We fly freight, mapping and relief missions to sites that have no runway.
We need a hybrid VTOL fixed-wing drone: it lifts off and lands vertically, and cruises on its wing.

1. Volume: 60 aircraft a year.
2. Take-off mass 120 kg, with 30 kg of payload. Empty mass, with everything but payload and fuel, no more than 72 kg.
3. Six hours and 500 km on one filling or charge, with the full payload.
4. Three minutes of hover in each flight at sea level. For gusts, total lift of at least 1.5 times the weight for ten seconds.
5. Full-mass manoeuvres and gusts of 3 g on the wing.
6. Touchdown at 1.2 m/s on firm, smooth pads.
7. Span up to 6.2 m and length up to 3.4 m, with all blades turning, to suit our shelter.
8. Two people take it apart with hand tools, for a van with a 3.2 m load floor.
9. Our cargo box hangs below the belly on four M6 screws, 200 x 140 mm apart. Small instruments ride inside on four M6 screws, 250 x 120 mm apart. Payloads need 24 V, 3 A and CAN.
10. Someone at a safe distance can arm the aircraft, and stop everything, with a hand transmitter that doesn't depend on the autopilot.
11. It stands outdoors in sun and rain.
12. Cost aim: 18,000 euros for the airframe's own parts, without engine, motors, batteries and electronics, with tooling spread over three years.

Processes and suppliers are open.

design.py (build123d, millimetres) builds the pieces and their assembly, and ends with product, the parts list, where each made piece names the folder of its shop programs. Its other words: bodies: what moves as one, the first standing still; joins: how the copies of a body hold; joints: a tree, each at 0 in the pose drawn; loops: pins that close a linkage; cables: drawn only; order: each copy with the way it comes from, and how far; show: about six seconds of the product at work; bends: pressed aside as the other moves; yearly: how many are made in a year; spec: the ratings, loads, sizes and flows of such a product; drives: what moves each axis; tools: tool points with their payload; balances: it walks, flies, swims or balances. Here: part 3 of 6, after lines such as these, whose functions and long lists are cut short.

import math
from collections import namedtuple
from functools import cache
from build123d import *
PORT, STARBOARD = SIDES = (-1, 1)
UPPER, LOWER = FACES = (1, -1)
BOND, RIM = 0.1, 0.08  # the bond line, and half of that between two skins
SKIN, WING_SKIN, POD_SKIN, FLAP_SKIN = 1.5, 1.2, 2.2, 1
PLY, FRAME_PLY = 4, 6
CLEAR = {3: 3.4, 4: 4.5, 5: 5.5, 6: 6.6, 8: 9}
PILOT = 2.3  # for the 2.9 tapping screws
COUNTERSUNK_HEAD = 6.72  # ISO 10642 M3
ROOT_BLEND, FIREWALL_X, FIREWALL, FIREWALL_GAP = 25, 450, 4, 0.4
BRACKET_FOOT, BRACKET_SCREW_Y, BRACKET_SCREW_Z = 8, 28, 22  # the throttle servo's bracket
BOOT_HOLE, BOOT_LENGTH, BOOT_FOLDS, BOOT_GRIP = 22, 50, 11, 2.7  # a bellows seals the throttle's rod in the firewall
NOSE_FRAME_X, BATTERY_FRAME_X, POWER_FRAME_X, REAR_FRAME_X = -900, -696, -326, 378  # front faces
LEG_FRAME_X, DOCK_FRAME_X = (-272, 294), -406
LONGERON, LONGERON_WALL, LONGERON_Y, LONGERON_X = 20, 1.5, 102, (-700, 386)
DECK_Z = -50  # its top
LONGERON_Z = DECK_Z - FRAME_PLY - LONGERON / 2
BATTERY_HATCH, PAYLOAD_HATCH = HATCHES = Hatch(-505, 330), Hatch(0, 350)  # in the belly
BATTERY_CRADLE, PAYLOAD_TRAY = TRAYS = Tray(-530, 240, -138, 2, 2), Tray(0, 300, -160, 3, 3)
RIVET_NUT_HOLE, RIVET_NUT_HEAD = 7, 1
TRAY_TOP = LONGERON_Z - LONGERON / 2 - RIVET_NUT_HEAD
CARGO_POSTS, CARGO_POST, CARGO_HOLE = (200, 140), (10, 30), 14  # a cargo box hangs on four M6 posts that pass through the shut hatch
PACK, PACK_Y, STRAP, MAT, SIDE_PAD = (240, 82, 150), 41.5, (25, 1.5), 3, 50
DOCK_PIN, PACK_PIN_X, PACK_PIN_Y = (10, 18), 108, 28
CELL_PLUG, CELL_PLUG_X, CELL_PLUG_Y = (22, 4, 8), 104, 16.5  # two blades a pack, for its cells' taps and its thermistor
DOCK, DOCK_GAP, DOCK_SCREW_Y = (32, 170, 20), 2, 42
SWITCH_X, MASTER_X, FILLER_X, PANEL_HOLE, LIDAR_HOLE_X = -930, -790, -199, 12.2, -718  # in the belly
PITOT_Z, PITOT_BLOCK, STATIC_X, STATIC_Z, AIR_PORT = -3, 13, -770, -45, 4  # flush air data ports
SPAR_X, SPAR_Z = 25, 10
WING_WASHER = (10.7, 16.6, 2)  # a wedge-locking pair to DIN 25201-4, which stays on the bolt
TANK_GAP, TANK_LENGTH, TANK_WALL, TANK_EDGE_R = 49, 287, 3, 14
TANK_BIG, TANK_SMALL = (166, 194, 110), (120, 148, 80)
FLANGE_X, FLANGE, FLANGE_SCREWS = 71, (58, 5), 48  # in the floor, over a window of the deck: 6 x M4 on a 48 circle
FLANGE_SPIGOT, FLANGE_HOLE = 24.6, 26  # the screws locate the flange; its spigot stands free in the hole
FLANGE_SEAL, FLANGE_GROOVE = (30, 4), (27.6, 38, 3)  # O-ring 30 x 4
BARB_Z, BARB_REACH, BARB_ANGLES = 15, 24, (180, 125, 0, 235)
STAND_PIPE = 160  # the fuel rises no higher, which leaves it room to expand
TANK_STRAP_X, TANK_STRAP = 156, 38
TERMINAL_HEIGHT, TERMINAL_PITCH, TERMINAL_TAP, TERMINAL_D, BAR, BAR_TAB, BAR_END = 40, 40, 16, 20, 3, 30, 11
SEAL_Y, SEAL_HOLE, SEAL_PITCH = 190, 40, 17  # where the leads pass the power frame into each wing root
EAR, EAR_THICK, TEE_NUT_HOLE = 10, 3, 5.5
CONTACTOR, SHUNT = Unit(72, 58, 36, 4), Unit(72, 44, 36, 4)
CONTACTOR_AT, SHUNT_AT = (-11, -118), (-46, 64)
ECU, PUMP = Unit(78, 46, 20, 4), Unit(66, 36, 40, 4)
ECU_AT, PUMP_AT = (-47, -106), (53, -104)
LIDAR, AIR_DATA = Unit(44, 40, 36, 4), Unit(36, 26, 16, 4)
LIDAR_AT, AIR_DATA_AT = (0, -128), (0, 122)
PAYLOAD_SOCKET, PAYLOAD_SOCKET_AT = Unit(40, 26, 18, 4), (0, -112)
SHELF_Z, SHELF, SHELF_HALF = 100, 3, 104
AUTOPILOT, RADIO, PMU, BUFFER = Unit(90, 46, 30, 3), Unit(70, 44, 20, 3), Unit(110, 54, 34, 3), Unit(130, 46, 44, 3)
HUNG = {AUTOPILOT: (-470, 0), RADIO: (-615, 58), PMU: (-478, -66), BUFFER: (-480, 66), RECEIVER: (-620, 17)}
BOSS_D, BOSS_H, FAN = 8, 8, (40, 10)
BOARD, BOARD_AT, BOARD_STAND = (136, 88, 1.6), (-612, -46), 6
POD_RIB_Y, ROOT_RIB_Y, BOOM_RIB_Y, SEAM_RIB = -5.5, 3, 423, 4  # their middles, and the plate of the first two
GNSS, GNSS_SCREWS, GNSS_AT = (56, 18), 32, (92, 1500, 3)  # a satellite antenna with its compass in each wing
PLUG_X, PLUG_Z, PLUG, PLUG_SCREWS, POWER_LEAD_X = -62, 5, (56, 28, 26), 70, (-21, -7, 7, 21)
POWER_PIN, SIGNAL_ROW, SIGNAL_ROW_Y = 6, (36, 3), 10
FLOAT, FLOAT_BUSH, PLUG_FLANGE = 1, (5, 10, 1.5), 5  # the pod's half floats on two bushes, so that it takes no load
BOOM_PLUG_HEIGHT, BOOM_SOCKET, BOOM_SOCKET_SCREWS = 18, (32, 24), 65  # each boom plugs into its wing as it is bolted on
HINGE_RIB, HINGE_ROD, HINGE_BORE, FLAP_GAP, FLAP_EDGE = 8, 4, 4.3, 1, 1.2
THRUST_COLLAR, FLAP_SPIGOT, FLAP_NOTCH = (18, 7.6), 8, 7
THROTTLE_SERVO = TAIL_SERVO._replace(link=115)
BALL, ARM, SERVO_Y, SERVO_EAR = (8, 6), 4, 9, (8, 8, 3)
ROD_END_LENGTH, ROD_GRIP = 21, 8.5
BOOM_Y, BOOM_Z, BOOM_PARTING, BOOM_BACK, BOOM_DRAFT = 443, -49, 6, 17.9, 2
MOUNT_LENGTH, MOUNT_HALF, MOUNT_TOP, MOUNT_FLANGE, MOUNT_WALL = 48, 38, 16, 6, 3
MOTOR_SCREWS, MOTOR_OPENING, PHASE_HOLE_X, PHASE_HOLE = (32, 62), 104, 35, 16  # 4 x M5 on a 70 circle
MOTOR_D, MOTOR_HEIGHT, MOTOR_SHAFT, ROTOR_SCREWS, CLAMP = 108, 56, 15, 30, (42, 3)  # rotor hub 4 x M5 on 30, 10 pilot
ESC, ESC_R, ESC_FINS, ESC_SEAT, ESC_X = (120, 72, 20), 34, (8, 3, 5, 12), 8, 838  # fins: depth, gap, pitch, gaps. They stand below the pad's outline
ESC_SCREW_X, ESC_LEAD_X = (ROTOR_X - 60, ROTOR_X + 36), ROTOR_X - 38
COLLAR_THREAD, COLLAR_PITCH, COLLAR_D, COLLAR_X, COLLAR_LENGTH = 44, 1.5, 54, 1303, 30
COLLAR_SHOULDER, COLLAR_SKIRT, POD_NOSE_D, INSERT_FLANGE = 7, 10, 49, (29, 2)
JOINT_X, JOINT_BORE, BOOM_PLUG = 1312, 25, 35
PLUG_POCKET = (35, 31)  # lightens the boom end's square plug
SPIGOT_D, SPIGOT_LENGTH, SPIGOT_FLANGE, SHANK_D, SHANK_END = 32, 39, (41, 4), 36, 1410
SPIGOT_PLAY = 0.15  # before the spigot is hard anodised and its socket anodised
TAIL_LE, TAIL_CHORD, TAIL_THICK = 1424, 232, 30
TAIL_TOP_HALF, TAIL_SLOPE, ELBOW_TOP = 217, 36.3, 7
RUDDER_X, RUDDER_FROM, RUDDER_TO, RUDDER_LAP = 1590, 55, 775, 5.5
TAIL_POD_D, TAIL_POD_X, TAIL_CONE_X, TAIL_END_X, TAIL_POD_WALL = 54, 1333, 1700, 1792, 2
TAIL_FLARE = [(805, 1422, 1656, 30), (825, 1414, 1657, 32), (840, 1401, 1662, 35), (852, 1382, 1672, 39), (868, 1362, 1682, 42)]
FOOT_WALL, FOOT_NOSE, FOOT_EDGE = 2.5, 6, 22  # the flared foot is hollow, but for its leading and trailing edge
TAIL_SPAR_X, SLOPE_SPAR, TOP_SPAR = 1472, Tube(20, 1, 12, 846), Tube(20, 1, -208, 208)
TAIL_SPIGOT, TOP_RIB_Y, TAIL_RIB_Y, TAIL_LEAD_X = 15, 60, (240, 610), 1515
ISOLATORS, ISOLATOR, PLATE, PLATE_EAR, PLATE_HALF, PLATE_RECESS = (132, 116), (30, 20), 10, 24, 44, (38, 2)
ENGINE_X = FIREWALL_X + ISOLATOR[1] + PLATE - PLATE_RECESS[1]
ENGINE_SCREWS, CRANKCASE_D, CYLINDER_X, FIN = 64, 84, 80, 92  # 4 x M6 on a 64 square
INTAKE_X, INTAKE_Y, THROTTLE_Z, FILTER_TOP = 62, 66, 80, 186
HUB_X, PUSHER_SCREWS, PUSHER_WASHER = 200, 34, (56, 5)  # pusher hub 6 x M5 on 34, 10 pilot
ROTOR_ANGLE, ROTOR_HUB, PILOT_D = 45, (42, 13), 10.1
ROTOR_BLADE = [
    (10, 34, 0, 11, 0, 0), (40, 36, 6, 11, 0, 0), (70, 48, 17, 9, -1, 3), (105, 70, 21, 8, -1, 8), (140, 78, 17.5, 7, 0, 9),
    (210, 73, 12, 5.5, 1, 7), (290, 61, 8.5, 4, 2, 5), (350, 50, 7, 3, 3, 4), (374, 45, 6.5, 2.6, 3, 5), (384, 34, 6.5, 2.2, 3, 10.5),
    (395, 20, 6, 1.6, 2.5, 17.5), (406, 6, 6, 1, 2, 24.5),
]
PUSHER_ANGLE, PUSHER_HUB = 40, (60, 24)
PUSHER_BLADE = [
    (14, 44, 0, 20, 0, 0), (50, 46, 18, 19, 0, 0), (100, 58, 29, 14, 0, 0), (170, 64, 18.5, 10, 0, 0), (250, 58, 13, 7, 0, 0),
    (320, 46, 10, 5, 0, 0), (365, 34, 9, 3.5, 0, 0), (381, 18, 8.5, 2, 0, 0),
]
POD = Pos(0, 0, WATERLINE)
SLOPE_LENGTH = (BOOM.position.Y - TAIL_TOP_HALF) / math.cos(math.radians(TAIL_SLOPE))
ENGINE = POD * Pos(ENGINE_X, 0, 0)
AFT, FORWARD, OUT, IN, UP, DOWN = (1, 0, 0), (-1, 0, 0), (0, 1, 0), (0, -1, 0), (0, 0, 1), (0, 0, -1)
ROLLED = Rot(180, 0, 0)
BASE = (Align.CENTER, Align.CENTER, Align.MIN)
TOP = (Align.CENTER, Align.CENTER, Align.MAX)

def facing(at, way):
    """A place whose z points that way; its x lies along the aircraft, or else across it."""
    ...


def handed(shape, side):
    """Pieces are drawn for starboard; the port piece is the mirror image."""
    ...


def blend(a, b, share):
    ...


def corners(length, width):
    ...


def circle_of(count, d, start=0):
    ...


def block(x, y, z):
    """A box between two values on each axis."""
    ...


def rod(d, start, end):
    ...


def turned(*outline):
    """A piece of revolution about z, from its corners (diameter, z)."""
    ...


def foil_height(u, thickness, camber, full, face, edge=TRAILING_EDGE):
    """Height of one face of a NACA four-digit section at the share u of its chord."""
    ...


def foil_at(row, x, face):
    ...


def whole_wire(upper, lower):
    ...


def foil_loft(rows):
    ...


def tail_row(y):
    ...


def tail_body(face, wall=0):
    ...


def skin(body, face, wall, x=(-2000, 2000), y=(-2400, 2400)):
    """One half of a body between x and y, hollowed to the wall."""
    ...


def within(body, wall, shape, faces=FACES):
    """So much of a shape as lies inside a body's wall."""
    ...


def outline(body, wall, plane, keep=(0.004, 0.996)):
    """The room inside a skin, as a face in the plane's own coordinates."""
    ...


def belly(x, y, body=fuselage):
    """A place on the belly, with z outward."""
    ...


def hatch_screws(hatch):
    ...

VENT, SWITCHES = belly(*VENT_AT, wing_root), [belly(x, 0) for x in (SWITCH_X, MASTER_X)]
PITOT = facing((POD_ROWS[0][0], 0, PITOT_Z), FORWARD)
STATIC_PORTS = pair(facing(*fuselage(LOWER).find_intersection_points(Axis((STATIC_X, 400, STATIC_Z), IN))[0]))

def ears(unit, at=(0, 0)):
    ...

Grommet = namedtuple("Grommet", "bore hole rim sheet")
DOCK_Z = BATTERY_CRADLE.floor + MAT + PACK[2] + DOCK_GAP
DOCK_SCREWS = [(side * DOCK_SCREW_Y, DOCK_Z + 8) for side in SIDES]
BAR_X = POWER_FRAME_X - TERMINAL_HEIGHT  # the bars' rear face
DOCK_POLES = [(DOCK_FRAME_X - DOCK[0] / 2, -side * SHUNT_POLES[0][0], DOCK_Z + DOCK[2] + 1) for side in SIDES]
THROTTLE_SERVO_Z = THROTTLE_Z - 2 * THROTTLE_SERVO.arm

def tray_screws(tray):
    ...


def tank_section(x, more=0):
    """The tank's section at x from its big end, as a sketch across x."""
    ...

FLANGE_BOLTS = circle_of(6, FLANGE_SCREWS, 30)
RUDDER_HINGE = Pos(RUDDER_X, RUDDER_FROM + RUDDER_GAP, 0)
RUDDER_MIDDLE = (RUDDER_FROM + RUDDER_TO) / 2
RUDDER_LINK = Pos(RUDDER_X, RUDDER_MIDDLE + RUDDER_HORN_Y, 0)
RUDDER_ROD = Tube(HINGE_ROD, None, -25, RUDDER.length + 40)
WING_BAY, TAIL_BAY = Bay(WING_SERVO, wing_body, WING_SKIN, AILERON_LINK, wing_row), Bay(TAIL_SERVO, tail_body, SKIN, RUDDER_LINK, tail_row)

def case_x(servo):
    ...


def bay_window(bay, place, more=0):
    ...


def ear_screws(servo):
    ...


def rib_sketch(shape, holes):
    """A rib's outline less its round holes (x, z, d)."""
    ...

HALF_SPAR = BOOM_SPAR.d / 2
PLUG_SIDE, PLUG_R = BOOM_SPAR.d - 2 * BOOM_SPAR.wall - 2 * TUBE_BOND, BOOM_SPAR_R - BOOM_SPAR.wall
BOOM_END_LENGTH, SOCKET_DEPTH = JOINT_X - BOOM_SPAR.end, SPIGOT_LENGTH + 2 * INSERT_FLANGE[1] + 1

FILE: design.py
def make_boom_end():
    """Along z, from the spar's end: a square plug, a threaded barrel, and the socket for the tail's spigot."""
    end, socket = BOOM_END_LENGTH, SPIGOT_D
    with BuildPart() as fitting:
        add(turned((0, 0), (COLLAR_THREAD, 0), (COLLAR_THREAD, end - 1.2), (COLLAR_THREAD - 2.4, end), (0, end)))
        with BuildSketch():
            RectangleRounded(PLUG_SIDE, PLUG_SIDE, PLUG_R)
        extrude(amount=-BOOM_PLUG)
        floor = end - SOCKET_DEPTH
        add(turned((0, -BOOM_PLUG), (JOINT_BORE, -BOOM_PLUG), (JOINT_BORE, floor), (socket, floor), (socket, end - 1), (socket + 2, end), (0, end)), mode=Mode.SUBTRACT)
        with Locations((0, 0, -BOOM_PLUG)):
            Cylinder(PLUG_POCKET[0] / 2, PLUG_POCKET[1], align=BASE, mode=Mode.SUBTRACT)
    return fitting.part


def make_tail_spigot():
    """Along z, from the joint's face."""
    (flange, width), end, shank = SPIGOT_FLANGE, SHANK_END - JOINT_X, SHANK_D - BOND
    d = SPIGOT_D - SPIGOT_PLAY
    nose = [(JOINT_BORE, -SPIGOT_LENGTH), (d - 2, -SPIGOT_LENGTH), (d, 1 - SPIGOT_LENGTH), (d, 0)]
    return turned(*nose, (flange, 0), (flange, width), (shank, width), (shank, end - 1), (shank - 2, end), (JOINT_BORE, end))


COLLAR_FLOOR, SKIRT_BORE = COLLAR_LENGTH - COLLAR_SKIRT - COLLAR_SHOULDER, POD_NOSE_D + 0.8
COLLAR_SCREW_Z = COLLAR_FLOOR + COLLAR_SHOULDER / 2
SPANNER_HOLE = Vector(0, -COLLAR_D / 2, COLLAR_SCREW_Z).rotate(Axis.Z, 30)


def make_collar():
    d, end, floor, bore = COLLAR_D, COLLAR_LENGTH, COLLAR_FLOOR, SHANK_D + 0.3
    skirt = [(SKIRT_BORE, end), (SKIRT_BORE, end - COLLAR_SKIRT), (bore, end - COLLAR_SKIRT)]
    with BuildPart() as collar:
        add(turned((COLLAR_THREAD, 0), (d - 2, 0), (d, 1), (d, end - 1), (d - 2, end), *skirt, (bore, floor), (COLLAR_THREAD + 0.4, floor), (COLLAR_THREAD + 0.4, floor - 4), (COLLAR_THREAD, floor - 4)))
        add(rod(4, (0, 0, COLLAR_SCREW_Z), (0, -d, COLLAR_SCREW_Z)), mode=Mode.SUBTRACT)  # set screw
        add(rod(4, (0, 0, COLLAR_SCREW_Z), SPANNER_HOLE), mode=Mode.SUBTRACT)  # for a pin spanner
    return collar.part


# ---------------------------------------------------------------- tail

RUDDER_COVE = RUDDER_X - 14  # the rear face of the webs before the ruddervator
SLOPE_SKIN = (RUDDER_FROM + BOND, RUDDER_TO - BOND)
TOP_SKIN = TAIL_TOP_HALF - ELBOW_TOP - BOND
TAIL_WEB_LENGTH = RUDDER_MIDDLE - HINGE_RIB / 2 - RUDDER_FROM - TAIL_SPIGOT - 2 * BOND


def make_top_skin():
    with BuildPart() as shell:
        add(skin(tail_body, UPPER, SKIN, y=(-TOP_SKIN, TOP_SKIN)))
    return shell.part


def make_slope_skin(face, side=STARBOARD):
    with BuildPart() as shell:
        add(skin(tail_body, face, SKIN, (0, RUDDER_X - RUDDER_LAP), SLOPE_SKIN))
        if face == LOWER:
            extrude(bay_window(TAIL_BAY, RUDDER_LINK), -30, mode=Mode.SUBTRACT)
    return handed(shell.part, side)


def tail_rib_sketch(end):
    shape = outline(tail_body, SKIN + BOND, Plane.XZ, (0.004, 0.9))
    with BuildSketch() as rib:
        add(rib_sketch(shape, [(TAIL_SPAR_X, 0, SLOPE_SPAR.d + 2 * BOND), (TAIL_LEAD_X, 0, 14), (TAIL_LEAD_X + 30, 0, 12)]))
        split(bisect_by=Plane.YZ.offset(end), keep=Keep.BOTTOM)
    return rib.sketch


def make_tail_rib(end):
    with BuildPart() as rib:
        extrude(Plane.XZ * tail_rib_sketch(end), PLY / 2, both=True)
    return rib.part


def make_top_rib():
    return make_tail_rib(TAIL_LE + 0.85 * TAIL_CHORD)


def make_slope_rib():
    return make_tail_rib(RUDDER_COVE - PLY)


def make_tail_hinge_rib():
    with BuildPart() as rib:
        with BuildSketch(Plane.XZ):
            add(tail_rib_sketch(RUDDER_COVE))
            with Locations((RUDDER_X, 0)):
                Rectangle(RUDDER_X - RUDDER_COVE + 2, 10, align=(Align.MAX, Align.CENTER))
                Circle(THRUST_COLLAR[0] / 2 - 1)
                Circle(HINGE_BORE / 2, mode=Mode.SUBTRACT)
        extrude(amount=HINGE_RIB / 2, both=True)
    return rib.part


def make_tail_web():
    with BuildPart() as web:
        with BuildSketch():
            Rectangle(TAIL_WEB_LENGTH, 2 * (foil_at(tail_row(0), RUDDER_COVE, UPPER) - SKIN - BOND))
        extrude(amount=PLY / 2, both=True)
    return web.part


def tail_plug(y, end):
    """A spigot that enters the tail's skins."""
    return within(tail_body, SKIN + BOND, block((TAIL_LE + 4, end), y, (-20, 20)))


def tail_duct(y):
    """The hollows before and behind the spar; the leads pass through the rear one."""
    return [within(tail_body, 4, block(x, y, (-20, 20))) for x in ((TAIL_LE + 8, TAIL_SPAR_X - 16), (TAIL_SPAR_X + 16, RUDDER_COVE - 6))]


def make_elbow(side):
    """Mitres the flat top to a slope, in the slope's frame."""
    top, mitre = Rot(TAIL_SLOPE, 0, 0), Plane.XZ.rotated((TAIL_SLOPE / 2, 0, 0))
    with BuildPart() as elbow:
        add(foil_loft([tail_row(-20), tail_row(RUDDER_FROM)]).split(mitre, Keep.BOTTOM))
        add(foil_loft([tail_row(-ELBOW_TOP), tail_row(20)]).moved(top).split(mitre, Keep.TOP))
        add(tail_plug((RUDDER_FROM - 1, RUDDER_FROM + TAIL_SPIGOT), RUDDER_COVE))
        add(tail_plug((-ELBOW_TOP - TAIL_SPIGOT, 1 - ELBOW_TOP), TAIL_LE + 0.9 * TAIL_CHORD).moved(top))
        add(rod(TOP_SPAR.d + 4, (TAIL_SPAR_X, -ELBOW_TOP - 1, 0), (TAIL_SPAR_X, -55, 0)).moved(top))
        add(rod(TOP_SPAR.d + 2 * BOND, (TAIL_SPAR_X, TOP_SPAR.end - TAIL_TOP_HALF, 0), (TAIL_SPAR_X, -60, 0)).moved(top), mode=Mode.SUBTRACT)
        add(rod(SLOPE_SPAR.d + 2 * BOND, (TAIL_SPAR_X, SLOPE_SPAR.start, 0), (TAIL_SPAR_X, 100, 0)), mode=Mode.SUBTRACT)
        add(rod(HINGE_ROD + 2 * BOND, (0, RUDDER_ROD.start, 0), (0, 0, 0)).moved(RUDDER_HINGE), mode=Mode.SUBTRACT)
        add(tail_duct((10, 100)), mode=Mode.SUBTRACT)
        add([duct.moved(top) for duct in tail_duct((-60, -ELBOW_TOP - 2))], mode=Mode.SUBTRACT)
    return handed(elbow.part, side)


def foot_rooms():
    """The hollows of the flared foot, between the webs that hold spar and hinge rod; their powder runs out through the pod."""
    rows = [tail_row(RUDDER_TO + 2 * FOOT_WALL)[:4], *TAIL_FLARE]
    webs = [(x - d / 2 - FOOT_WALL, x + d / 2 + FOOT_WALL) for x, d in ((TAIL_SPAR_X, SLOPE_SPAR.d), (RUDDER_X, HINGE_ROD))]
    with BuildPart() as rooms:
        add(foil_loft([(y, nose + FOOT_NOSE, tail - FOOT_EDGE, thick - 2 * FOOT_WALL, 0, 0) for y, nose, tail, thick in rows]))
        add([block(x, (RUDDER_TO, SLOPE_LENGTH), (-30, 30)) for x in [(TAIL_POD_X, TAIL_LE), *webs]], mode=Mode.SUBTRACT)
    return rooms.solids()


def make_tail_pod(side):
    """The pod on the boom's end, with the flared foot of a slope; in the slope's frame."""
    d, hollow, axis = TAIL_POD_D, TAIL_POD_D - 2 * TAIL_POD_WALL, facing((0, SLOPE_LENGTH, 0), AFT)
    with BuildPart() as pod:
        add(foil_loft([tail_row(RUDDER_TO), *((*row, 0, 0) for row in TAIL_FLARE)]))
        add(turned((0, TAIL_POD_X), (POD_NOSE_D, TAIL_POD_X), (POD_NOSE_D, TAIL_POD_X + COLLAR_SKIRT + 1), (d, TAIL_POD_X + 25), (d, TAIL_CONE_X), (0, TAIL_CONE_X)).moved(axis))
        add(tail_plug((RUDDER_TO - TAIL_SPIGOT, RUDDER_TO + 1), RUDDER_COVE))
        bore = [(0, TAIL_POD_X), (SHANK_D + 2, TAIL_POD_X), (SHANK_D + BOND, TAIL_POD_X + 1), (SHANK_D + BOND, SHANK_END + 2)]
        add(turned(*bore, (hollow, SHANK_END + 10), (hollow, TAIL_CONE_X), (0, TAIL_CONE_X)).moved(axis), mode=Mode.SUBTRACT)
        add(rod(SLOPE_SPAR.d + 2 * BOND, (TAIL_SPAR_X, 700, 0), (TAIL_SPAR_X, SLOPE_SPAR.end, 0)), mode=Mode.SUBTRACT)
        add(rod(HINGE_ROD + 2 * BOND, (RUDDER_X, 700, 0), (RUDDER_X, SLOPE_LENGTH + d, 0)), mode=Mode.SUBTRACT)
        add(foot_rooms(), mode=Mode.SUBTRACT)
        add(tail_duct((RUDDER_TO - 20, RUDDER_TO + 10)), mode=Mode.SUBTRACT)
    return handed(pod.part, side)


def make_tail_cone():
    radius, length, wall = TAIL_POD_D / 2, TAIL_END_X - TAIL_CONE_X, 2
    seat = radius - TAIL_POD_WALL - BOND
    with BuildPart() as cone:
        with BuildSketch(Plane.XZ):
            Ellipse(radius, length)
            split(bisect_by=Plane.XZ, keep=Keep.BOTTOM)
            Rectangle(2 * seat, 24)
            Ellipse(radius - wall - TAIL_POD_WALL, length - 2 * wall, mode=Mode.SUBTRACT)
            split(bisect_by=Plane.YZ)
        revolve(axis=Axis.Z)
    return cone.part


# ---------------------------------------------------------------- engine plate and throttle bracket


def make_engine_plate():
    """z points forward, from the face that the engine stands on."""
    with BuildPart() as plate:
        with BuildSketch() as shape:
            Rectangle(ISOLATORS[0], 2 * PLATE_HALF)
            with Locations(corners(*ISOLATORS)):
                Circle(PLATE_EAR)
            fillet([v for v in shape.vertices() if abs(abs(v.Y) - PLATE_HALF) < 0.01 or abs(abs(v.X) - ISOLATORS[0] / 2) < 0.01], 20)
            Circle(25, mode=Mode.SUBTRACT)
            with Locations(corners(ENGINE_SCREWS, ENGINE_SCREWS)):
                Circle(CLEAR[6] / 2, mode=Mode.SUBTRACT)
        extrude(amount=PLATE)
        with Locations([(x, y, PLATE) for x, y in corners(*ISOLATORS)]):
            CounterBoreHole(CLEAR[8] / 2, PLATE_RECESS[0] / 2, PLATE_RECESS[1])
    return plate.part


# The throttle's linkage hangs the other way up: its frame is a servo bay's, rolled over.
THROTTLE_LINK = ENGINE * Pos(INTAKE_X, 0, THROTTLE_SERVO_Z) * ROLLED

def make_throttle_bracket():
    servo, y = THROTTLE_SERVO, SERVO_Y + SERVO_EAR[1] + SERVO_EAR[2]
    foot, (front, rear), reach = FIREWALL_X - FIREWALL - ENGINE_X - INTAKE_X, case_x(servo), BRACKET_SCREW_Z + 6
    with BuildPart() as bracket:
        add(block((front - SERVO_EAR[0] - 1, foot), (y, y + 11), (-servo.width / 2 - 6, servo.width / 2 + 6)))
        add(block((foot - BRACKET_FOOT, foot), (y, 2 * BRACKET_SCREW_Y - y), (-reach, reach)))
        add([rod(5, (foot, BRACKET_SCREW_Y, side * BRACKET_SCREW_Z), (foot - BRACKET_FOOT, BRACKET_SCREW_Y, side * BRACKET_SCREW_Z)) for side in SIDES], mode=Mode.SUBTRACT)
        add(block((front - 0.3, rear + 0.3), (0, 60), (-servo.width / 2 - 0.2, servo.width / 2 + 0.2)), mode=Mode.SUBTRACT)
        add([rod(PILOT, (x, y, z), (x, y + 11, z)) for x, _, z in ear_screws(servo)], mode=Mode.SUBTRACT)
    return bracket.part


# ---------------------------------------------------------------- bought units


def propeller(rows, hub, screws, hand):
    """Two twisted blades along x; hand 1 lifts along z when it turns anticlockwise."""
    wires = []
    for radius, chord, pitch, thickness, rise, sweep in rows:
        shares, camber = [(k / 6) ** 2 for k in range(7)], 0.02 * chord * bool(pitch)
        faces = [[Vector(radius, hand * (0.45 - u) * chord, foil_height(u, thickness, camber, 0.3, face, 0.3)) for u in shares] for face in FACES]
        wires.append(whole_wire(*faces).rotate(Axis.X, hand * pitch).translate((0, -hand * sweep, rise + hub[1] / 2)))
    with BuildPart() as prop:
        Cylinder(hub[0] / 2, hub[1], align=BASE)
        with PolarLocations(0, 2):
            add(Solid.make_loft(wires))
        add([rod(hub[0] + 3, (0, 0, z), (0, 0, z + 5)) for z in (-5, hub[1])], mode=Mode.SUBTRACT)
        Cylinder(PILOT_D / 2, 100, mode=Mode.SUBTRACT)
        with Locations(screws):
            Cylinder(CLEAR[5] / 2, 100, mode=Mode.SUBTRACT)
    return prop.part


ROTOR_BOLTS, PUSHER_BOLTS = circle_of(4, ROTOR_SCREWS, 45), circle_of(6, PUSHER_SCREWS)
MOTOR_BEARING, MOTOR_BEARING_Z, MOTOR_STACK, MOTOR_STACK_Z, MOTOR_BOSS = (28, 7), (11, 36), 38, 29, 8
STACK_LOW = MOTOR_STACK_Z - MOTOR_STACK / 2
# The base stands on four feet, astride the boom's spar, and its plate lies within the windings
MOTOR_FOOT_D, MOTOR_PLATE_Z, BEARING_TUBE_D = 14, 6.5, 36
STATOR_YOKE, STATOR_HUB = (62, 70), (42, 25)  # bore and outside; outside and height
BELL_Z, BELL_HUB = 49, (44, 10)
STATOR_D, AIR_GAP, MOTOR_CAN, BELL_RECESS = 100, 0.4, 2, (68, 98, 1)  # the recess clears the windings
MOTOR_RATED, MOTOR_PEAK = 15, 25  # N m: for good in the rotor's wash, and for ten seconds


def make_rotor(hand):
    return propeller(ROTOR_BLADE, ROTOR_HUB, ROTOR_BOLTS, hand)


def make_pusher():
    return propeller(PUSHER_BLADE, PUSHER_HUB, PUSHER_BOLTS, 1)


def make_motor_base():
    (seat, width), (low, high), (bore, rim) = MOTOR_BEARING, MOTOR_BEARING_Z, STATOR_YOKE
    plate = [(seat, MOTOR_PLATE_Z), (rim, MOTOR_PLATE_Z), (rim, STACK_LOW), (bore - 1, STACK_LOW), (bore - 1, STACK_LOW + 2), (BEARING_TUBE_D, STACK_LOW + 5)]
    with BuildPart() as base:
        add(turned(*plate, (BEARING_TUBE_D, high + width), (seat, high + width), (seat, high), (22, high), (22, low + width), (seat, low + width)))
        with Locations(corners(*MOTOR_SCREWS)):
            Cylinder(MOTOR_FOOT_D / 2, MOTOR_BOSS, align=BASE)
            Cylinder(2.5, STACK_LOW, align=BASE, mode=Mode.SUBTRACT)
        with PolarLocations(PHASE_HOLE_X, 2):
            Cylinder(PHASE_HOLE / 2 + 2, high, align=BASE, mode=Mode.SUBTRACT)  # for the leads and their bush
        with PolarLocations(rim / 2, 2, 90):
            Cylinder(PHASE_HOLE / 2, high, align=BASE, mode=Mode.SUBTRACT)  # for the cooling air
    return base.part


def make_motor_stator():
    (bore, yoke), (hub, height) = STATOR_YOKE, STATOR_HUB
    with BuildPart() as stator:
        with BuildSketch(Plane.XY.offset(STACK_LOW)):
            Circle(yoke / 2)
            Circle(bore / 2, mode=Mode.SUBTRACT)
            with PolarLocations(42, 24):
                Rectangle(15, 5.5)  # teeth
            with PolarLocations(STATOR_D / 2, 24):
                Rectangle(3, 10)  # their shoes
            Circle(STATOR_D / 2, mode=Mode.INTERSECT)
        extrude(amount=MOTOR_STACK)
        with BuildSketch(Plane.XY.offset(MOTOR_BEARING_Z[1] + MOTOR_BEARING[1])):
            Circle(hub / 2)
            Circle(BEARING_TUBE_D / 2, mode=Mode.SUBTRACT)
            with PolarLocations(26, 6):
                Rectangle(12, 4)  # spokes
        extrude(amount=-height)
        with Locations((0, 0, MOTOR_STACK_Z)), PolarLocations(42, 24):
            Box(12, 9.2, MOTOR_STACK + 3)  # windings
    return stator.part


def make_motor_bearing():
    (d, width), bore = MOTOR_BEARING, MOTOR_SHAFT + 0.04
    seal = [(19.2, 0), (19.2, 0.4), (24.4, 0.4), (24.4, 0)]
    return turned((bore, 0), *seal, (d, 0), (d, width), *[(x, width - z) for x, z in seal[::-1]], (bore, width))


def make_motor_bell():
    """The spoked top with the shaft, its retainer and the rotor's seat."""
    top, shoulder = MOTOR_HEIGHT, MOTOR_BEARING_Z[1] + MOTOR_BEARING[1] + 0.05
    hub, under, low = BELL_HUB[0], top - BELL_HUB[1], MOTOR_BEARING_Z[0]
    shaft = [(0, low - 3), (19, low - 3), (19, low - 0.05), (MOTOR_SHAFT, low - 0.05), (MOTOR_SHAFT, shoulder), (19, shoulder), (19, under)]
    disc = [(hub, BELL_Z), (MOTOR_D, BELL_Z), (MOTOR_D, BELL_Z + 2), (MOTOR_D - 6, BELL_Z + 3.5), (hub, BELL_Z + 5)]
    with BuildPart() as bell:
        add(turned(*shaft, (hub, under), *disc, (hub, top), (10, top), (10, top + 10), (0, top + 10)))
        with BuildSketch(Plane.XY.offset(under)):
            with PolarLocations(38, 12):
                SlotOverall(18, 8)
        extrude(amount=20, mode=Mode.SUBTRACT)
        with BuildSketch(Plane.XY.offset(BELL_Z)):
            Circle(BELL_RECESS[1] / 2)
            Circle(BELL_RECESS[0] / 2, mode=Mode.SUBTRACT)
        extrude(amount=BELL_RECESS[2], mode=Mode.SUBTRACT)
        with Locations([(x, y, under) for x, y in ROTOR_BOLTS]):
            Cylinder(2.5, top, align=BASE, mode=Mode.SUBTRACT)
    return bell.part


def make_motor_magnet_ring():
    bore = MOTOR_D - 2 * MOTOR_CAN
    with BuildPart() as ring:
        add(turned((bore, STACK_LOW), (MOTOR_D, STACK_LOW), (MOTOR_D, BELL_Z), (bore, BELL_Z)))
        with Locations((0, 0, MOTOR_STACK_Z)), PolarLocations(STATOR_D / 2 + AIR_GAP, 28):
            Box(2, 9, MOTOR_STACK, align=(Align.MIN, Align.CENTER, Align.CENTER))
    return ring.part


def make_speed_controller():
    """Its back lies on the mount at z = 0, and x points to the boom's nearer end; two bosses reach up to the spar's rivet nuts."""
    (length, width, height), (depth, gap, pitch, gaps) = ESC, ESC_FINS
    with BuildPart() as case:
        with BuildSketch():
            RectangleRounded(length, width, ESC_R)
        extrude(amount=-height)
        chamfer(case.edges().group_by(Axis.Z)[0], depth + 2)
        with Locations((0, 0, -height)), GridLocations(1, pitch, 1, gaps):
            Box(length, gap, depth, align=BASE, mode=Mode.SUBTRACT)
        with Locations([(x - ESC_X, 0) for x in ESC_SCREW_X]):
            Cylinder(6, MOUNT_WALL - RIVET_NUT_HEAD, align=BASE)
            Cylinder(CLEAR[5] / 2, 2 * height, mode=Mode.SUBTRACT)
            with Locations((0, 0, -ESC_SEAT)):
                Cylinder(6.5, height, align=TOP, mode=Mode.SUBTRACT)
    return case.part


def make_crankcase():
    r = CRANKCASE_D / 2
    with BuildPart() as case:
        with BuildSketch(Plane.YZ):
            RectangleRounded(CRANKCASE_D, CRANKCASE_D, 10)
        extrude(amount=14)
        add(turned((0, 14), (2 * r - 8, 14), (2 * r, 26), (2 * r, 128), (58, 146), (50, 166), (76, 166), (76, 172), (0, 172)).moved(facing((0, 0, 0), AFT)))
        add(block((CYLINDER_X - 40, CYLINDER_X + 40), (-r - 2, r + 2), (-38, 38)))
        with Locations([facing((14, y, z), AFT) for y, z in circle_of(6, 2 * r - 6)]):
            Cylinder(5, 114, align=BASE)  # bosses of the case's screws
        add(rod(20.1, (20, 0, 0), (180, 0, 0)), mode=Mode.SUBTRACT)
        add([rod(6, (0, y, z), (14, y, z)) for y, z in corners(ENGINE_SCREWS, ENGINE_SCREWS)], mode=Mode.SUBTRACT)
    return case.part


def make_crankshaft():
    """The shaft, the generator's bell and the propeller's hub."""
    with BuildPart() as crank:
        outline = [(0, 20.1), (20, 20.1), (20, 172.5), (78, 172.5), (78, 158), (86, 158), (86, 180), (80, 184), (44, 186), (44, HUB_X - 10)]
        add(turned(*outline, (PUSHER_HUB[0] - 4, HUB_X - 8), (PUSHER_HUB[0] - 4, HUB_X), (10, HUB_X), (10, HUB_X + 20), (0, HUB_X + 20)))
        with Locations([(x, y, HUB_X) for x, y in PUSHER_BOLTS]):
            Cylinder(2.5, 14, align=TOP, mode=Mode.SUBTRACT)
    return crank.part


CYLINDER_FOOT, CYLINDER_LENGTH, PORT_Z = CRANKCASE_D / 2 + 2, 78, FIN / 2 + 4


def make_cylinder():
    """Along z from the crankcase, with the inlet and the exhaust flange across y."""
    with BuildPart() as barrel:
        Cylinder(31, CYLINDER_LENGTH, align=BASE)
        Box(76, 72, 8, align=BASE)
        with BuildSketch(*[Plane.XY.offset(z) for z in range(40, CYLINDER_LENGTH, 6)]):
            RectangleRounded(FIN, FIN, 14)
        extrude(amount=2)
        with Locations((INTAKE_X - CYLINDER_X, 0, INTAKE_Y - CYLINDER_FOOT)):
            Box(38, 2 * PORT_Z, 32)
    return barrel.part


def make_cylinder_head():
    with BuildPart() as head:
        with BuildSketch():
            RectangleRounded(FIN - 2, FIN - 2, 16)
        extrude(amount=24)
        fillet(head.edges().group_by(Axis.Z)[-1], 8)
        with Locations((0, 0, 7)), GridLocations(1, 8, 1, 10):
            Box(FIN, 5, 30, align=BASE, mode=Mode.SUBTRACT)
        Cylinder(15, 16, align=BASE)
        Cylinder(8, 30, align=BASE)  # M10 x 1 spark plug in its cap
    return head.part


def make_throttle_body():
    """Upright, from the cylinder's inlet flange."""
    shaft = THROTTLE_Z - PORT_Z
    with BuildPart() as body:
        Box(42, 36, 6, align=BASE)
        add(turned((24, 6), (32, 6), (32, 16), (38, 18), (38, 44), (32, 46), (32, 62), (40, 62), (40, 68), (32, 68), (32, 82), (24, 82)))
        add(rod(16, (0, -24, shaft), (0, 24, shaft)))
        add(rod(13, (-34, 0, 72), (-14, 0, 50)))  # injector
        add(block((14, 30), (-10, 10), (24, 52)))  # position sensor
        add([rod(24, (0, 0, 6), (0, 0, 60)), rod(6.1, (0, -30, shaft), (0, 30, shaft))], mode=Mode.SUBTRACT)
    return body.part


def make_intake_boot():
    return turned((24, 82), (36, 82), (36, 88), (33, 90), (33, 106), (36, 108), (36, 112), (24, 112))


def make_air_filter():
    top = FILTER_TOP - PORT_Z
    return turned((0, 112), (44, 112), (54, 116), (54, top - 5), (57, top - 5), (57, top - 2), (50, top), (0, top))


def make_throttle_shaft():
    """About its axis, with both butterflies half open and the lever down."""
    with BuildPart() as shaft:
        add(rod(6, (0, -INTAKE_Y - 26, 0), (0, INTAKE_Y + 26, 0)))
        with Locations([Location((0, side * INTAKE_Y, 0), (0, 45, 0)) for side in SIDES]):
            Cylinder(11.5, 1)
        add(lever(THROTTLE_SERVO.arm, 6).moved(facing((0, -BALL[1] / 2, 0), IN) * Rot(0, 0, -90)))
    return shaft.part


def make_muffler(side):
    """Under the cylinder's exhaust flange, with its outlet down."""
    with BuildPart() as can:
        add(rod(30, (0, 0, 0), (0, 0, -20)))
        add(turned((0, -30), (38, -30), (46, -24), (46, 84), (38, 90), (0, 90)).moved(facing((0, -12, -36), AFT)))
        add(rod(20, (70, -12, -36), (84, -12, -84)))
        add(rod(17, (77, -12, -60), (85, -12, -87.4)), mode=Mode.SUBTRACT)
    return handed(can.part, side)


def make_isolator_plate(stud):
    d = ISOLATOR[0] - 0.6
    if stud:
        return turned((0, -20), (6, -20), (8, -19), (8, 0), (d, 0), (d, 2), (0, 2))
    top = ISOLATOR[1]
    return turned((0, top - 8), (12.5, top - 8), (12.5, top - 2), (d, top - 2), (d, top), (8, top), (8, top - 7), (0, top - 7))


def make_isolator_rubber():
    d, top = ISOLATOR
    return turned((0, 2), (d, 2), (d, top - 2), (12.54, top - 2), (12.54, top - 8.02), (0, top - 8.02))


def lever(length, hub):
    """An arm along x, with an M3 hole at its end."""
    with BuildPart() as arm:
        with BuildSketch():
            Polygon((0, -hub + 1), (length, -3.4), (length, 3.4), (0, hub - 1), align=None)
            Circle(hub)
            with Locations((length, 0)):
                Circle(4)
                Circle(1.5, mode=Mode.SUBTRACT)
        extrude(amount=ARM)
    return arm.part


def make_servo_case(servo):
    """The output's axis is z, and the case hangs below z = 0."""
    middle, (reach, under, thick) = (servo.width - servo.length) / 2, SERVO_EAR
    with BuildPart() as case:
        with Locations((middle, 0, 0)):
            Box(servo.length, servo.width, servo.depth, align=TOP)
            fillet(case.edges().filter_by(Axis.Z), 2)
            with Locations((0, 0, -under)):
                Box(servo.length + 2 * reach, servo.width - 0.4, thick, align=TOP)
            with GridLocations(servo.length + reach, servo.width / 2, 2, 2):
                Cylinder(1.6, 40, mode=Mode.SUBTRACT)
        Cylinder(7, 1.5, align=BASE)
        Cylinder(4.03, 16, mode=Mode.SUBTRACT)
    return case.part


def make_servo_output(servo):
    """The 25-tooth spline with its clamped arm."""
    low = SERVO_Y - BALL[1] / 2 - ARM
    with BuildPart() as output:
        add(rod(8, (0, 0, -7.95), (0, 0, low + 1)))
        add(lever(servo.arm, 7).moved(Pos(0, 0, low)))
        add(rod(5.5, (0, 0, low + ARM), (0, 0, low + ARM + 1.6)))
    return output.part


def make_rod_end():
    """Female, M3; the ball's bore runs along y and the shank points down."""
    with BuildPart() as body:
        Cylinder(6, 4.5, rotation=(90, 0, 0))
        add(rod(6.5, (0, 0, -ROD_END_LENGTH), (0, 0, -5)))
        with BuildSketch(Plane.XY.offset(-ROD_END_LENGTH)):
            RegularPolygon(3.5, 6, major_radius=False)
        extrude(amount=3)
        add(rod(3, (0, 0, -ROD_END_LENGTH), (0, 0, 10 - ROD_END_LENGTH)), mode=Mode.SUBTRACT)
        Sphere(BALL[0] / 2 + 0.03, mode=Mode.SUBTRACT)
        add([block((-7, 7), (side * 2.3, side * 4), (-7, 0)) for side in SIDES], mode=Mode.SUBTRACT)
    return body.part


def make_rod_end_ball():
    with BuildPart() as ball:
        Sphere(BALL[0] / 2, rotation=(90, 0, 0))
        Box(BALL[0] + 1, BALL[1], BALL[0] + 1, mode=Mode.INTERSECT)
        Cylinder(1.5, BALL[1], rotation=(90, 0, 0), mode=Mode.SUBTRACT)
    return ball.part


SEAM_FACE = (ROOT_RIB_Y - POD_RIB_Y + SEAM_RIB) / 2 - 0.1  # from a connector's flange to where it mates


def contacts(length, pins):
    """Four power pins and two rows of signal contacts, standing on z = 0; or the room for them, with its funnels."""
    d, (long, thick) = POWER_PIN, SIGNAL_ROW
    pin = turned((0, 0), (d, 0), (d, length - 2), (d - 3, length), (0, length))
    bore = turned((0, 0), (d + 2, 0), (d + 0.06, 1.5), (d + 0.06, length + 1), (0, length + 1))
    row = Box(long, thick, length / 2, align=BASE, mode=Mode.PRIVATE) if pins else Box(long + 0.4, thick + 0.4, length / 2 + 1, align=BASE, mode=Mode.PRIVATE)
    return [*(Pos(x, 0) * (pin if pins else bore) for x in POWER_LEAD_X), *(Pos(0, side * SIGNAL_ROW_Y) * row for side in SIDES)]


def make_seam_connector(pins):
    """Half a blind-mate connector: its flange bears on the rib at z = 0, and it mates along z."""
    length, width, depth = PLUG
    with BuildPart() as half:
        with BuildSketch(Plane.XY.offset(SEAM_FACE)):
            RectangleRounded(length, width, 3)
        extrude(amount=-depth)
        with BuildSketch():
            RectangleRounded(PLUG_SCREWS + 12, width, 6)
            with GridLocations(PLUG_SCREWS, 1, 2, 1):
                Circle(1.5 if pins else FLOAT_BUSH[0] / 2 + FLOAT, mode=Mode.SUBTRACT)
        extrude(amount=-PLUG_FLANGE)
        mating = Pos(0, 0, SEAM_FACE) * (Pos() if pins else ROLLED)
        add([mating * contact for contact in contacts(14, pins)], mode=Mode.ADD if pins else Mode.SUBTRACT)
    return half.part


def make_float_bush():
    """Tapped M3 and screwed to the rib at z = 0; its head keeps the socket's flange, and lets it slide."""
    (d, head, thick), neck = FLOAT_BUSH, PLUG_FLANGE + 0.1
    return turned((3, 0), (d, 0), (d, -neck), (head, -neck), (head, -neck - thick), (3, -neck - thick))


BOOM_MATE_Z = BOOM_Z + HALF_SPAR + 0.8 + BOOM_PLUG_HEIGHT  # the plug stands on the spar's bushes
BOOM_SOCKET_SCREW_Z, TAIL_INSERT, ENGINE_PLUG = PLUG_Z - BOOM_MATE_Z, 24, (16, 20)


def make_boom_connector(pins):
    """The halves meet at z = 0. The plug's leads leave downward, the socket's along y, through the rib that it is screwed to."""
    length, width, _ = PLUG
    rib, (depth, height) = BOOM_RIB_Y + PLY / 2 - BOOM_Y, BOOM_SOCKET
    with BuildPart() as half:
        if pins:
            Box(length, width, BOOM_PLUG_HEIGHT, align=TOP)
        else:
            add(block((-length / 2, length / 2), (-depth / 2, depth / 2), (0.2, height)))
            with BuildSketch(Plane.XZ.offset(-rib)):
                with Locations((0, BOOM_SOCKET_SCREW_Z)):
                    SlotOverall(BOOM_SOCKET_SCREWS + 8, 10)
                    with GridLocations(BOOM_SOCKET_SCREWS, 1, 2, 1):
                        Circle(1.5, mode=Mode.SUBTRACT)
            extrude(amount=2 * rib)
        add(contacts(11, pins), mode=Mode.ADD if pins else Mode.SUBTRACT)
    return half.part


def make_tail_connector(pins):
    """A round blind-mate half whose flange seats at z = 0. Its contacts are rings, so it mates at any angle, and they wipe over 8."""
    (flange, thick), body = INSERT_FLANGE, JOINT_BORE - BOND
    middle = [(14, thick), (14, thick + 9), (12, thick + 10), (0, thick + 10)] if pins else [(16, thick), (14.2, thick - 1), (14.2, thick - 11), (0, thick - 11)]
    return turned((0, -TAIL_INSERT), (body, -TAIL_INSERT), (body, 0), (flange, 0), (flange, thick), *middle)


def make_bulkhead_connector(d):
    """Its flange seats on the firewall's ring at z = 0, and the engine's lead or hose plugs on outside."""
    return turned((0, -ENGINE_PLUG[0]), (d, -ENGINE_PLUG[0]), (d, 0), (d + 5, 0), (d + 5, 3), (d, 3), (d, 6), (d + 3, 6), (d + 3, ENGINE_PLUG[1] - 2), (d - 1, ENGINE_PLUG[1]), (0, ENGINE_PLUG[1]))


SOCKET = (12, 8, 5)


def sockets(unit):
    """Where the leads leave a unit: two keyed sockets on its top, or one beside its main terminals."""
    spots = [(0, unit.width / 2 - 5.5)] if unit in (CONTACTOR, SHUNT) else [(side * unit.length / 4, 0) for side in SIDES]
    return [Vector(x, y, unit.height + SOCKET[2]) for x, y in spots]


def make_unit(unit, fins=False):
    with BuildPart() as case:
        with BuildSketch():
            RectangleRounded(unit.length + 2 * EAR, min(unit.width, 26), 4)
            with Locations(ears(unit)):
                Circle(CLEAR[unit.screw] / 2, mode=Mode.SUBTRACT)
        extrude(amount=EAR_THICK)
        with BuildSketch():
            RectangleRounded(unit.length, unit.width, 3)
        extrude(amount=unit.height)
        chamfer(case.edges().group_by(Axis.Z)[-1], 1.5)
        if fins:
            with Locations([(0, side * y, unit.height) for side in SIDES for y in range(8, int(unit.width / 2) - 3, 5)]):
                Box(unit.length, 2.5, 10, mode=Mode.SUBTRACT)
        with Locations(sockets(unit)):
            Box(*SOCKET, align=TOP)
        if unit in (CONTACTOR, SHUNT):
            with Locations([(side * TERMINAL_PITCH / 2, 0, TERMINAL_HEIGHT) for side in SIDES]):
                Cylinder(TERMINAL_D / 2, TERMINAL_TAP, align=TOP)
                Cylinder(4, TERMINAL_TAP, align=TOP, mode=Mode.SUBTRACT)
        if unit == LIDAR:
            add(rod(24, (0, -unit.width / 2 - 8, 22), (0, 0, 22)))  # lens
        if unit == PMU:
            with BuildSketch(Plane.XY.offset(unit.height)):
                RectangleRounded(FAN[0], FAN[0], 4)
                Circle(FAN[0] / 2 - 1.5, mode=Mode.SUBTRACT)
                Circle(9)
                with PolarLocations(13, 7):
                    Rectangle(13, 4, rotation=20)
            extrude(amount=FAN[1])
    return case.part


def make_antenna():
    d, height = GNSS
    with BuildPart() as puck:
        Cylinder(d / 2, height, align=BASE)
        chamfer(puck.edges().group_by(Axis.Z)[-1], 1.5)
        add(block((-6, 6), (-d / 2 - SOCKET[2], 0), (8, 16)))  # keyed socket
        with GridLocations(GNSS_SCREWS, 1, 2, 1):
            Cylinder(1.5, 9, align=BASE, mode=Mode.SUBTRACT)
    return puck.part


def make_air_port(flanged):
    """A tube that ends flush with the skin at z = 0; a static port has a flange that is bonded inside."""
    seat = -POD_SKIN - BOND
    flange = [(AIR_PORT, seat - 1.5), (12, seat - 1.5), (12, seat), (AIR_PORT, seat)] * flanged
    return turned((2, -AIR_PORT_LENGTH), (AIR_PORT, -AIR_PORT_LENGTH), *flange, (AIR_PORT, 0), (2, 0))


FILLER_DEPTH, VENT_DEPTH, AIR_PORT_LENGTH = 30, 19, 20


def make_filler_valve():
    """For a 12.2 hole: the flange seats at z = 0, and the hose's nipple points inward."""
    return turned((0, -FILLER_DEPTH), (4, -FILLER_DEPTH), (4, -20), (12, -20), (12, 0), (18, 0), (18, 1), (16, 2), (7, 2), (7, -4), (0, -4))


def make_vent_nipple():
    return turned((2.5, -VENT_DEPTH), (4, -VENT_DEPTH), (4, -9), (6, -9), (6, 0), (11, 0), (11, 1), (9, 2), (2.5, 2))


PACK_POLES, PACK_TAPS = ([(x, side * y) for side in SIDES] for x, y in ((PACK_PIN_X, PACK_PIN_Y), (CELL_PLUG_X, CELL_PLUG_Y)))


def make_pack():
    """Nothing live stands out of it: each contact lies deep in its own bore."""
    (d, depth), (length, width, blade) = DOCK_PIN, CELL_PLUG
    with BuildPart() as pack:
        Box(*PACK, align=BASE)
        fillet(pack.edges(), 4)
        with Locations((0, 0, PACK[2])):
            with Locations(PACK_POLES):
                add([turned((0, 0), (d + 5, 0), (d + 0.06, -2.5), (d + 0.06, -depth - 2), (0, -depth - 2))], mode=Mode.SUBTRACT)
            with Locations(PACK_TAPS):
                Box(length + 0.4, width + 0.4, blade + 2, align=TOP, mode=Mode.SUBTRACT)
    return pack.part


def make_dock():
    """In the pod's frame. It links the packs' inner poles; plus leaves by its starboard terminal and minus by its port one."""
    (length, width, height), (d, depth) = DOCK, DOCK_PIN
    pin = turned((0, 0), (d, 0), (d, 2 - depth - DOCK_GAP), (d - 4, -depth - DOCK_GAP), (0, -depth - DOCK_GAP))
    with BuildPart() as dock:
        add(block((DOCK_FRAME_X - length, DOCK_FRAME_X), (-width / 2, width / 2), (DOCK_Z, DOCK_Z + height)))
        with Locations([(BATTERY_CRADLE.x, side * PACK_Y, DOCK_Z) for side in SIDES]):
            with Locations(PACK_POLES):
                add([pin])
            with Locations(PACK_TAPS):
                Box(*CELL_PLUG[:2], CELL_PLUG[2] + DOCK_GAP, align=TOP)
        with Locations(DOCK_POLES):
            Cylinder(TERMINAL_D / 2, TERMINAL_TAP, align=TOP)
            Cylinder(4, TERMINAL_TAP, align=TOP, mode=Mode.SUBTRACT)
        add([rod(4, (DOCK_FRAME_X, *at), (DOCK_FRAME_X - 8, *at)) for at in DOCK_SCREWS], mode=Mode.SUBTRACT)
    return dock.part


def make_pack_strap():
    """Round a pack, the mat and the cradle's floor."""
    (width, thick), height = STRAP, PACK[2] + MAT + BATTERY_CRADLE.sheet
    with BuildPart() as strap:
        with BuildSketch(Plane.XZ):
            with Locations((0, PACK[2] - height / 2)):
                RectangleRounded(PACK[0] + 2 * thick, height + 2 * thick, thick)
                Rectangle(PACK[0], height, mode=Mode.SUBTRACT)
        extrude(amount=width / 2, both=True)
    return strap.part


def strap_section(x, more):
    half, under = blend(TANK_BIG, TANK_SMALL, x / TANK_LENGTH)[0] + more, LONGERON_Z - LONGERON / 2 - DECK_Z - more
    side = [(half, 30), (half, -FRAME_PLY - more), (LONGERON_Y + LONGERON / 2 + more, under)]
    return tank_section(x, more) + Plane.YZ.offset(x) * Polygon(*[(-y, z) for y, z in side], *side[::-1], align=None, mode=Mode.PRIVATE)


def make_tank_strap():
    """Over the tank, down through the deck and under the longerons."""
    outer, inner = ([strap_section(TANK_STRAP_X + side * TANK_STRAP / 2, more) for side in SIDES] for more in (STRAP[1], 0.03))
    with BuildPart() as strap:
        loft(outer, ruled=True)
        loft(inner, ruled=True, mode=Mode.SUBTRACT)
    return strap.part


def barb(k, reach=BARB_REACH):
    return Vector(reach, 0, BARB_Z).rotate(Axis.Z, BARB_ANGLES[k])


def make_tank_flange(vented):
    """z points out of the tank. Three hose barbs and the level sensor's lead leave sideways, under the deck; the rear tank's stand pipe ends in the vent valve."""
    (d, thick), (inner, outer, depth), spigot = FLANGE, FLANGE_GROOVE, FLANGE_SPIGOT
    top = [(0, -STAND_PIPE), (20, -STAND_PIPE), (20, 24 - STAND_PIPE), (8, 24 - STAND_PIPE)] if vented else [(0, -STAND_PIPE), (8, -STAND_PIPE)]
    face = [(spigot, 0), (inner, 0), (inner, depth), (outer, depth), (outer, 0), (d, 0), (d, thick)]
    with BuildPart() as flange:
        add(turned(*top, (8, -8), (spigot - 2, -8), (spigot, -7), *face, (26, thick), (26, BARB_Z + 4), (0, BARB_Z + 4)))
        add([rod(4, barb(k, 8), barb(k)) for k in range(len(BARB_ANGLES))])
        with Locations(FLANGE_BOLTS):
            Cylinder(CLEAR[4] / 2, 3 * thick, mode=Mode.SUBTRACT)
    return flange.part


def make_o_ring(bore, cord):
    with BuildPart() as ring:
        Torus((bore + cord) / 2, cord / 2)
    return ring.part

def make_throttle_boot():
    """Its groove holds the firewall below z = 0, and its nose is stretched by a tenth on the push rod."""
    hole, pitch = BOOT_HOLE, (BOOT_LENGTH - 10) / (BOOT_FOLDS - 1)
    folds = [(hole - 1 - 1.2 * k + 3 * (k % 2), 2 + pitch * k) for k in range(BOOT_FOLDS)]
    lip = [(hole - 3, -FIREWALL - 1.5), (hole + 1, -FIREWALL - 1.5), (hole + 3, -FIREWALL), (hole + 0.04, -FIREWALL), (hole + 0.04, 0), (hole + 5, 0), (hole + 5, 2)]
    nose = [(6, BOOT_LENGTH - 4), (6, BOOT_LENGTH), (BOOT_GRIP, BOOT_LENGTH), (BOOT_GRIP, BOOT_LENGTH - 5)]
    return turned(*lip, *folds, *nose, *((d - 2, z) for d, z in folds[::-1]))


def make_snap_bush(hole):
    """Lines a hole in the boom's spar, whose face lies at z = 0."""
    return turned((hole - 1.6, 0.8), (hole + 1.6, 0.8), (hole + 1.6, 0), (hole + 0.04, 0), (hole + 0.04, -3), (hole - 0.8, -4), (hole - 1.6, -4))


def make_grommet(size):
    """Its groove holds the sheet below z = 0."""
    (bore, hole, d, sheet), lip = size, 1.5
    groove = [(d, 0), (hole + 0.04, 0), (hole + 0.04, -sheet), (hole + 2, -sheet)]
    return turned((bore, lip), (d - 1, lip), *groove, (hole - 1, -sheet - lip), (bore, -sheet - lip))


def make_lead_seal():
    """For one wing's four power leads and its signal lead."""
    with BuildPart() as seal:
        add(make_grommet(Grommet(6.2, SEAL_HOLE, SEAL_HOLE + 6, FRAME_PLY)))
        with Locations(corners(SEAL_PITCH, SEAL_PITCH)):
            Cylinder(3.85, 30, mode=Mode.SUBTRACT)
    return seal.part


def make_longeron_plug():
    """Stops vapour from passing the power frame inside a longeron."""
    with BuildPart() as plug:
        Box(10, *[LONGERON - 2 * LONGERON_WALL + 0.04] * 2)
    return plug.part


def make_cargo_post():
    """Tapped M6 right through."""
    flats, length = CARGO_POST
    with BuildPart() as post:
        Cylinder(0.59 * flats, length, align=BASE)
        chamfer(post.edges().filter_by(GeomType.CIRCLE), 0.08 * flats)
        with BuildSketch():
            RegularPolygon(flats / 2, 6, major_radius=False)
            Circle(3, mode=Mode.SUBTRACT)
        extrude(amount=length, mode=Mode.INTERSECT)
    return post.part


def make_fuse(size):
    """A bolt-down strip fuse along x, from the hole in one blade to the hole in the other."""
    with BuildPart() as fuse:
        with BuildSketch():
            with Locations((size.pitch / 2, 0)):
                RectangleRounded(size.pitch + size.width, size.width, 3)
            with Locations((0, 0), (size.pitch, 0)):
                Circle(size.screw / 2 + 0.2, mode=Mode.SUBTRACT)
        extrude(amount=size.blade)
        with Locations((size.pitch / 2, 0)):
            Box(size.pitch - size.width - 8, size.width + 2, size.height, align=BASE)
    return fuse.part


def make_insulator(size):
    """A tapped insert at each end; the two don't meet."""
    with BuildPart() as post:
        with BuildSketch():
            RegularPolygon(size.flats / 2, 6, major_radius=False)
        extrude(amount=TERMINAL_HEIGHT)
        add([rod(size.screw, (0, 0, z), (0, 0, z + size.tap)) for z in (0, TERMINAL_HEIGHT - size.tap)], mode=Mode.SUBTRACT)
    return post.part


def lug_mouth(size, out=0):
    return Vector(size.reach + out, 0, size.barrel / 2 + 0.1)


def make_lug(size):
    with BuildPart() as lug:
        with BuildSketch():
            with Locations((size.width / 2, 0)):
                SlotOverall(2 * size.width, size.width)
            Circle(size.screw / 2 + 0.2, mode=Mode.SUBTRACT)
        extrude(amount=size.palm)
        add(rod(size.barrel, lug_mouth(size, size.width - size.reach), lug_mouth(size)))
    return lug.part


def make_toggle():
    """A double-pole toggle for a 12.2 hole; the case seats at z = 0."""
    with BuildPart() as switch:
        Box(29, 19, 20, align=TOP)
        Cylinder(6, 12, align=BASE)
        add(rod(5, (0, 0, 10), (-3.3, 0, 29)))
        with Locations([(x, y, -20) for x, y in corners(10, 10)]):
            Box(0.8, 6.3, 8, align=TOP)
    return switch.part


# ---------------------------------------------------------------- standard parts


def keyed(shape, flats, top, depth):
    with BuildPart() as screw:
        add(shape)
        with BuildSketch(Plane.XY.offset(top)):
            RegularPolygon(flats / 2, 6, major_radius=False)
        extrude(amount=-depth, mode=Mode.SUBTRACT)
    return screw.part


def shank(d, length):
    return [(0, -length), (0.78 * d, -length), (d, 0.11 * d - length), (d, 0)]


KEY = {3: 2.5, 4: 3, 5: 4, 6: 5, 8: 6}
# Across flats, height, and height with the nylon ring.
NUT = {3: (5.5, 2.4, 4), 5: (8, 4.7, 6.2), 6: (10, 5.2, 7.3), 8: (13, 6.8, 9.2), 12: (14, 2.5, 2.5), 16: (19, 3, 3), 20: (24, 3, 3)}


def make_cap_screw(d, length):
    head = {3: 5.5, 4: 7, 5: 8.5, 6: 10, 8: 13}[d]
    return keyed(turned(*shank(d, length), (head, 0), (head, 0.9 * d), (0.9 * head, d), (0, d)), KEY[d], d, 0.55 * d)


def make_button_screw(d, length):
    head, height = (1.9 if d < 6 else 1.75) * d, 0.55 * d
    outline = [*shank(d, length), (head, 0), (head, 0.15 * height), (0.9 * head, 0.45 * height), (0.7 * head, 0.8 * height), (0.45 * head, height), (0, height)]
    return keyed(turned(*outline), 0.62 * d, height, 0.6 * height)


def make_countersunk_screw(length):
    return keyed(turned(*shank(3, length)[:-1], (3, -1.86), (COUNTERSUNK_HEAD, 0), (0, 0)), 2, 0, 1.3)


def make_set_screw(length):
    return keyed(turned(*shank(4, length), (0, 0)), 2, 0, 2)


def make_tapping_screw():
    with BuildPart() as screw:
        add(turned((0, -9.5), (0.6, -9.5), (2.9, -7.2), (2.9, 0), (5.5, 0), (5.5, 1.4), (3.6, 2.4), (0, 2.4)))
        with Locations((0, 0, 2.4)), PolarLocations(0, 2, angular_range=180):
            Box(3, 0.7, 2.6, mode=Mode.SUBTRACT)
    return screw.part


def make_nut(d, locking=False):
    flats, height, tall = NUT[d]
    with BuildPart() as nut:
        with BuildSketch():
            RegularPolygon(flats / 2, 6, major_radius=False)
        extrude(amount=height)
        if locking:
            Cylinder(0.47 * flats, tall, align=BASE)
        Cylinder(d / 2, 3 * tall, mode=Mode.SUBTRACT)
    return nut.part


WASHER = 1.6


def make_washer():
    return turned((8.4, 0), (16, 0), (16, WASHER), (8.4, WASHER))


def make_wing_washer():
    bore, d, thick = WING_WASHER
    return turned((bore, 0), (d, 0), (d, thick), (bore, thick))


def make_insert(d, length):
    return turned((d, 0), (d + 1, 0), (d + 1, -length), (d, -length))


TEE_NUT = (15, 1.1, 5.3, 6)  # flange, its thickness, barrel, height over all


def make_tee_nut():
    """The flange is bonded to the far face of a frame, at z = 0."""
    flange, thick, barrel, height = TEE_NUT
    return turned((4, thick), (flange, thick), (flange, 0), (barrel, 0), (barrel, thick - height), (4, thick - height))


def make_rivet_nut():
    return turned((5.6, RIVET_NUT_HEAD), (10, RIVET_NUT_HEAD), (10, 0), (6.98, 0), (6.98, -11.6), (6.1, -12), (5, -12), (5, -6.5), (5.6, -6.5))


def push_rod_length(servo):
    return round(servo.link - 2 * (ROD_END_LENGTH - ROD_GRIP))


def make_push_rod(servo):
    return turned(*shank(3, push_rod_length(servo)), (0, 0))


# ---------------------------------------------------------------- places

HATCH_FIXINGS = [POD * place for hatch in HATCHES for place in hatch_screws(hatch)]
SWITCH_HOLE, MASTER_HOLE, FILLER_HOLE = (POD * place for place in (*SWITCHES, belly(FILLER_X, 0)))
AIR_PORTS = [POD * place for place in (PITOT, *STATIC_PORTS)]
TANKS = [POD * Pos(SPAR_X + side * TANK_GAP, 0, DECK_Z) * Rot(0, 0, 90 - side * 90) for side in SIDES]
FLANGES = [tank * facing((FLANGE_X, 0, 0), DOWN) for tank in TANKS]
FLANGE_FIXINGS = [flange * Pos(*at) for flange in FLANGES for at in FLANGE_BOLTS]
CARGO_FIXINGS = [POD * Pos(PAYLOAD_TRAY.x + x, y, PAYLOAD_TRAY.floor) for x, y in corners(*CARGO_POSTS)]
PACKS = [POD * Pos(BATTERY_CRADLE.x, side * PACK_Y, BATTERY_CRADLE.floor + MAT) for side in SIDES]
TRAY_NUTS = [POD * facing((x, y, TRAY_TOP), DOWN) for tray in TRAYS for x, y in tray_screws(tray)]
TRAY_SCREWS = [POD * facing((x, y, TRAY_TOP - tray.sheet), DOWN) for tray in TRAYS for x, y in tray_screws(tray)]
BOARD_PLACE = POD * Pos(*BOARD_AT, SHELF_Z - BOARD_STAND) * ROLLED

# Units that are bolted to a frame, and units on the shelf.
BOLTED = {
    CONTACTOR: POD * facing((POWER_FRAME_X, *CONTACTOR_AT), FORWARD),
    SHUNT: POD * facing((POWER_FRAME_X, *SHUNT_AT), FORWARD) * Rot(0, 0, 180),
    LIDAR: POD * facing((BATTERY_FRAME_X, *LIDAR_AT), FORWARD) * Rot(0, 0, 180),
    AIR_DATA: POD * facing((BATTERY_FRAME_X, *AIR_DATA_AT), FORWARD),
    ECU: POD * facing((LEG_FRAME_X[1], *ECU_AT), FORWARD),
    PUMP: POD * facing((LEG_FRAME_X[1], *PUMP_AT), FORWARD),
    PAYLOAD_SOCKET: POD * facing((LEG_FRAME_X[0] + FRAME_PLY, *PAYLOAD_SOCKET_AT), AFT),
}
SHELVED = {unit: POD * Pos(*at, SHELF_Z) * ROLLED for unit, at in HUNG.items()}
UNIT_EARS = [place * Pos(*ear) for unit, place in BOLTED.items() for ear in ears(unit)]
SHELF_EARS = [place * Pos(*ear, EAR_THICK) for unit, place in SHELVED.items() for ear in ears(unit)]


def terminal(y, z):
    """A place on the terminals' plane, facing forward, with its x outboard."""
    return POD * facing((BAR_X, y, z), FORWARD) * Rot(0, 0, 180 * (y < 0))
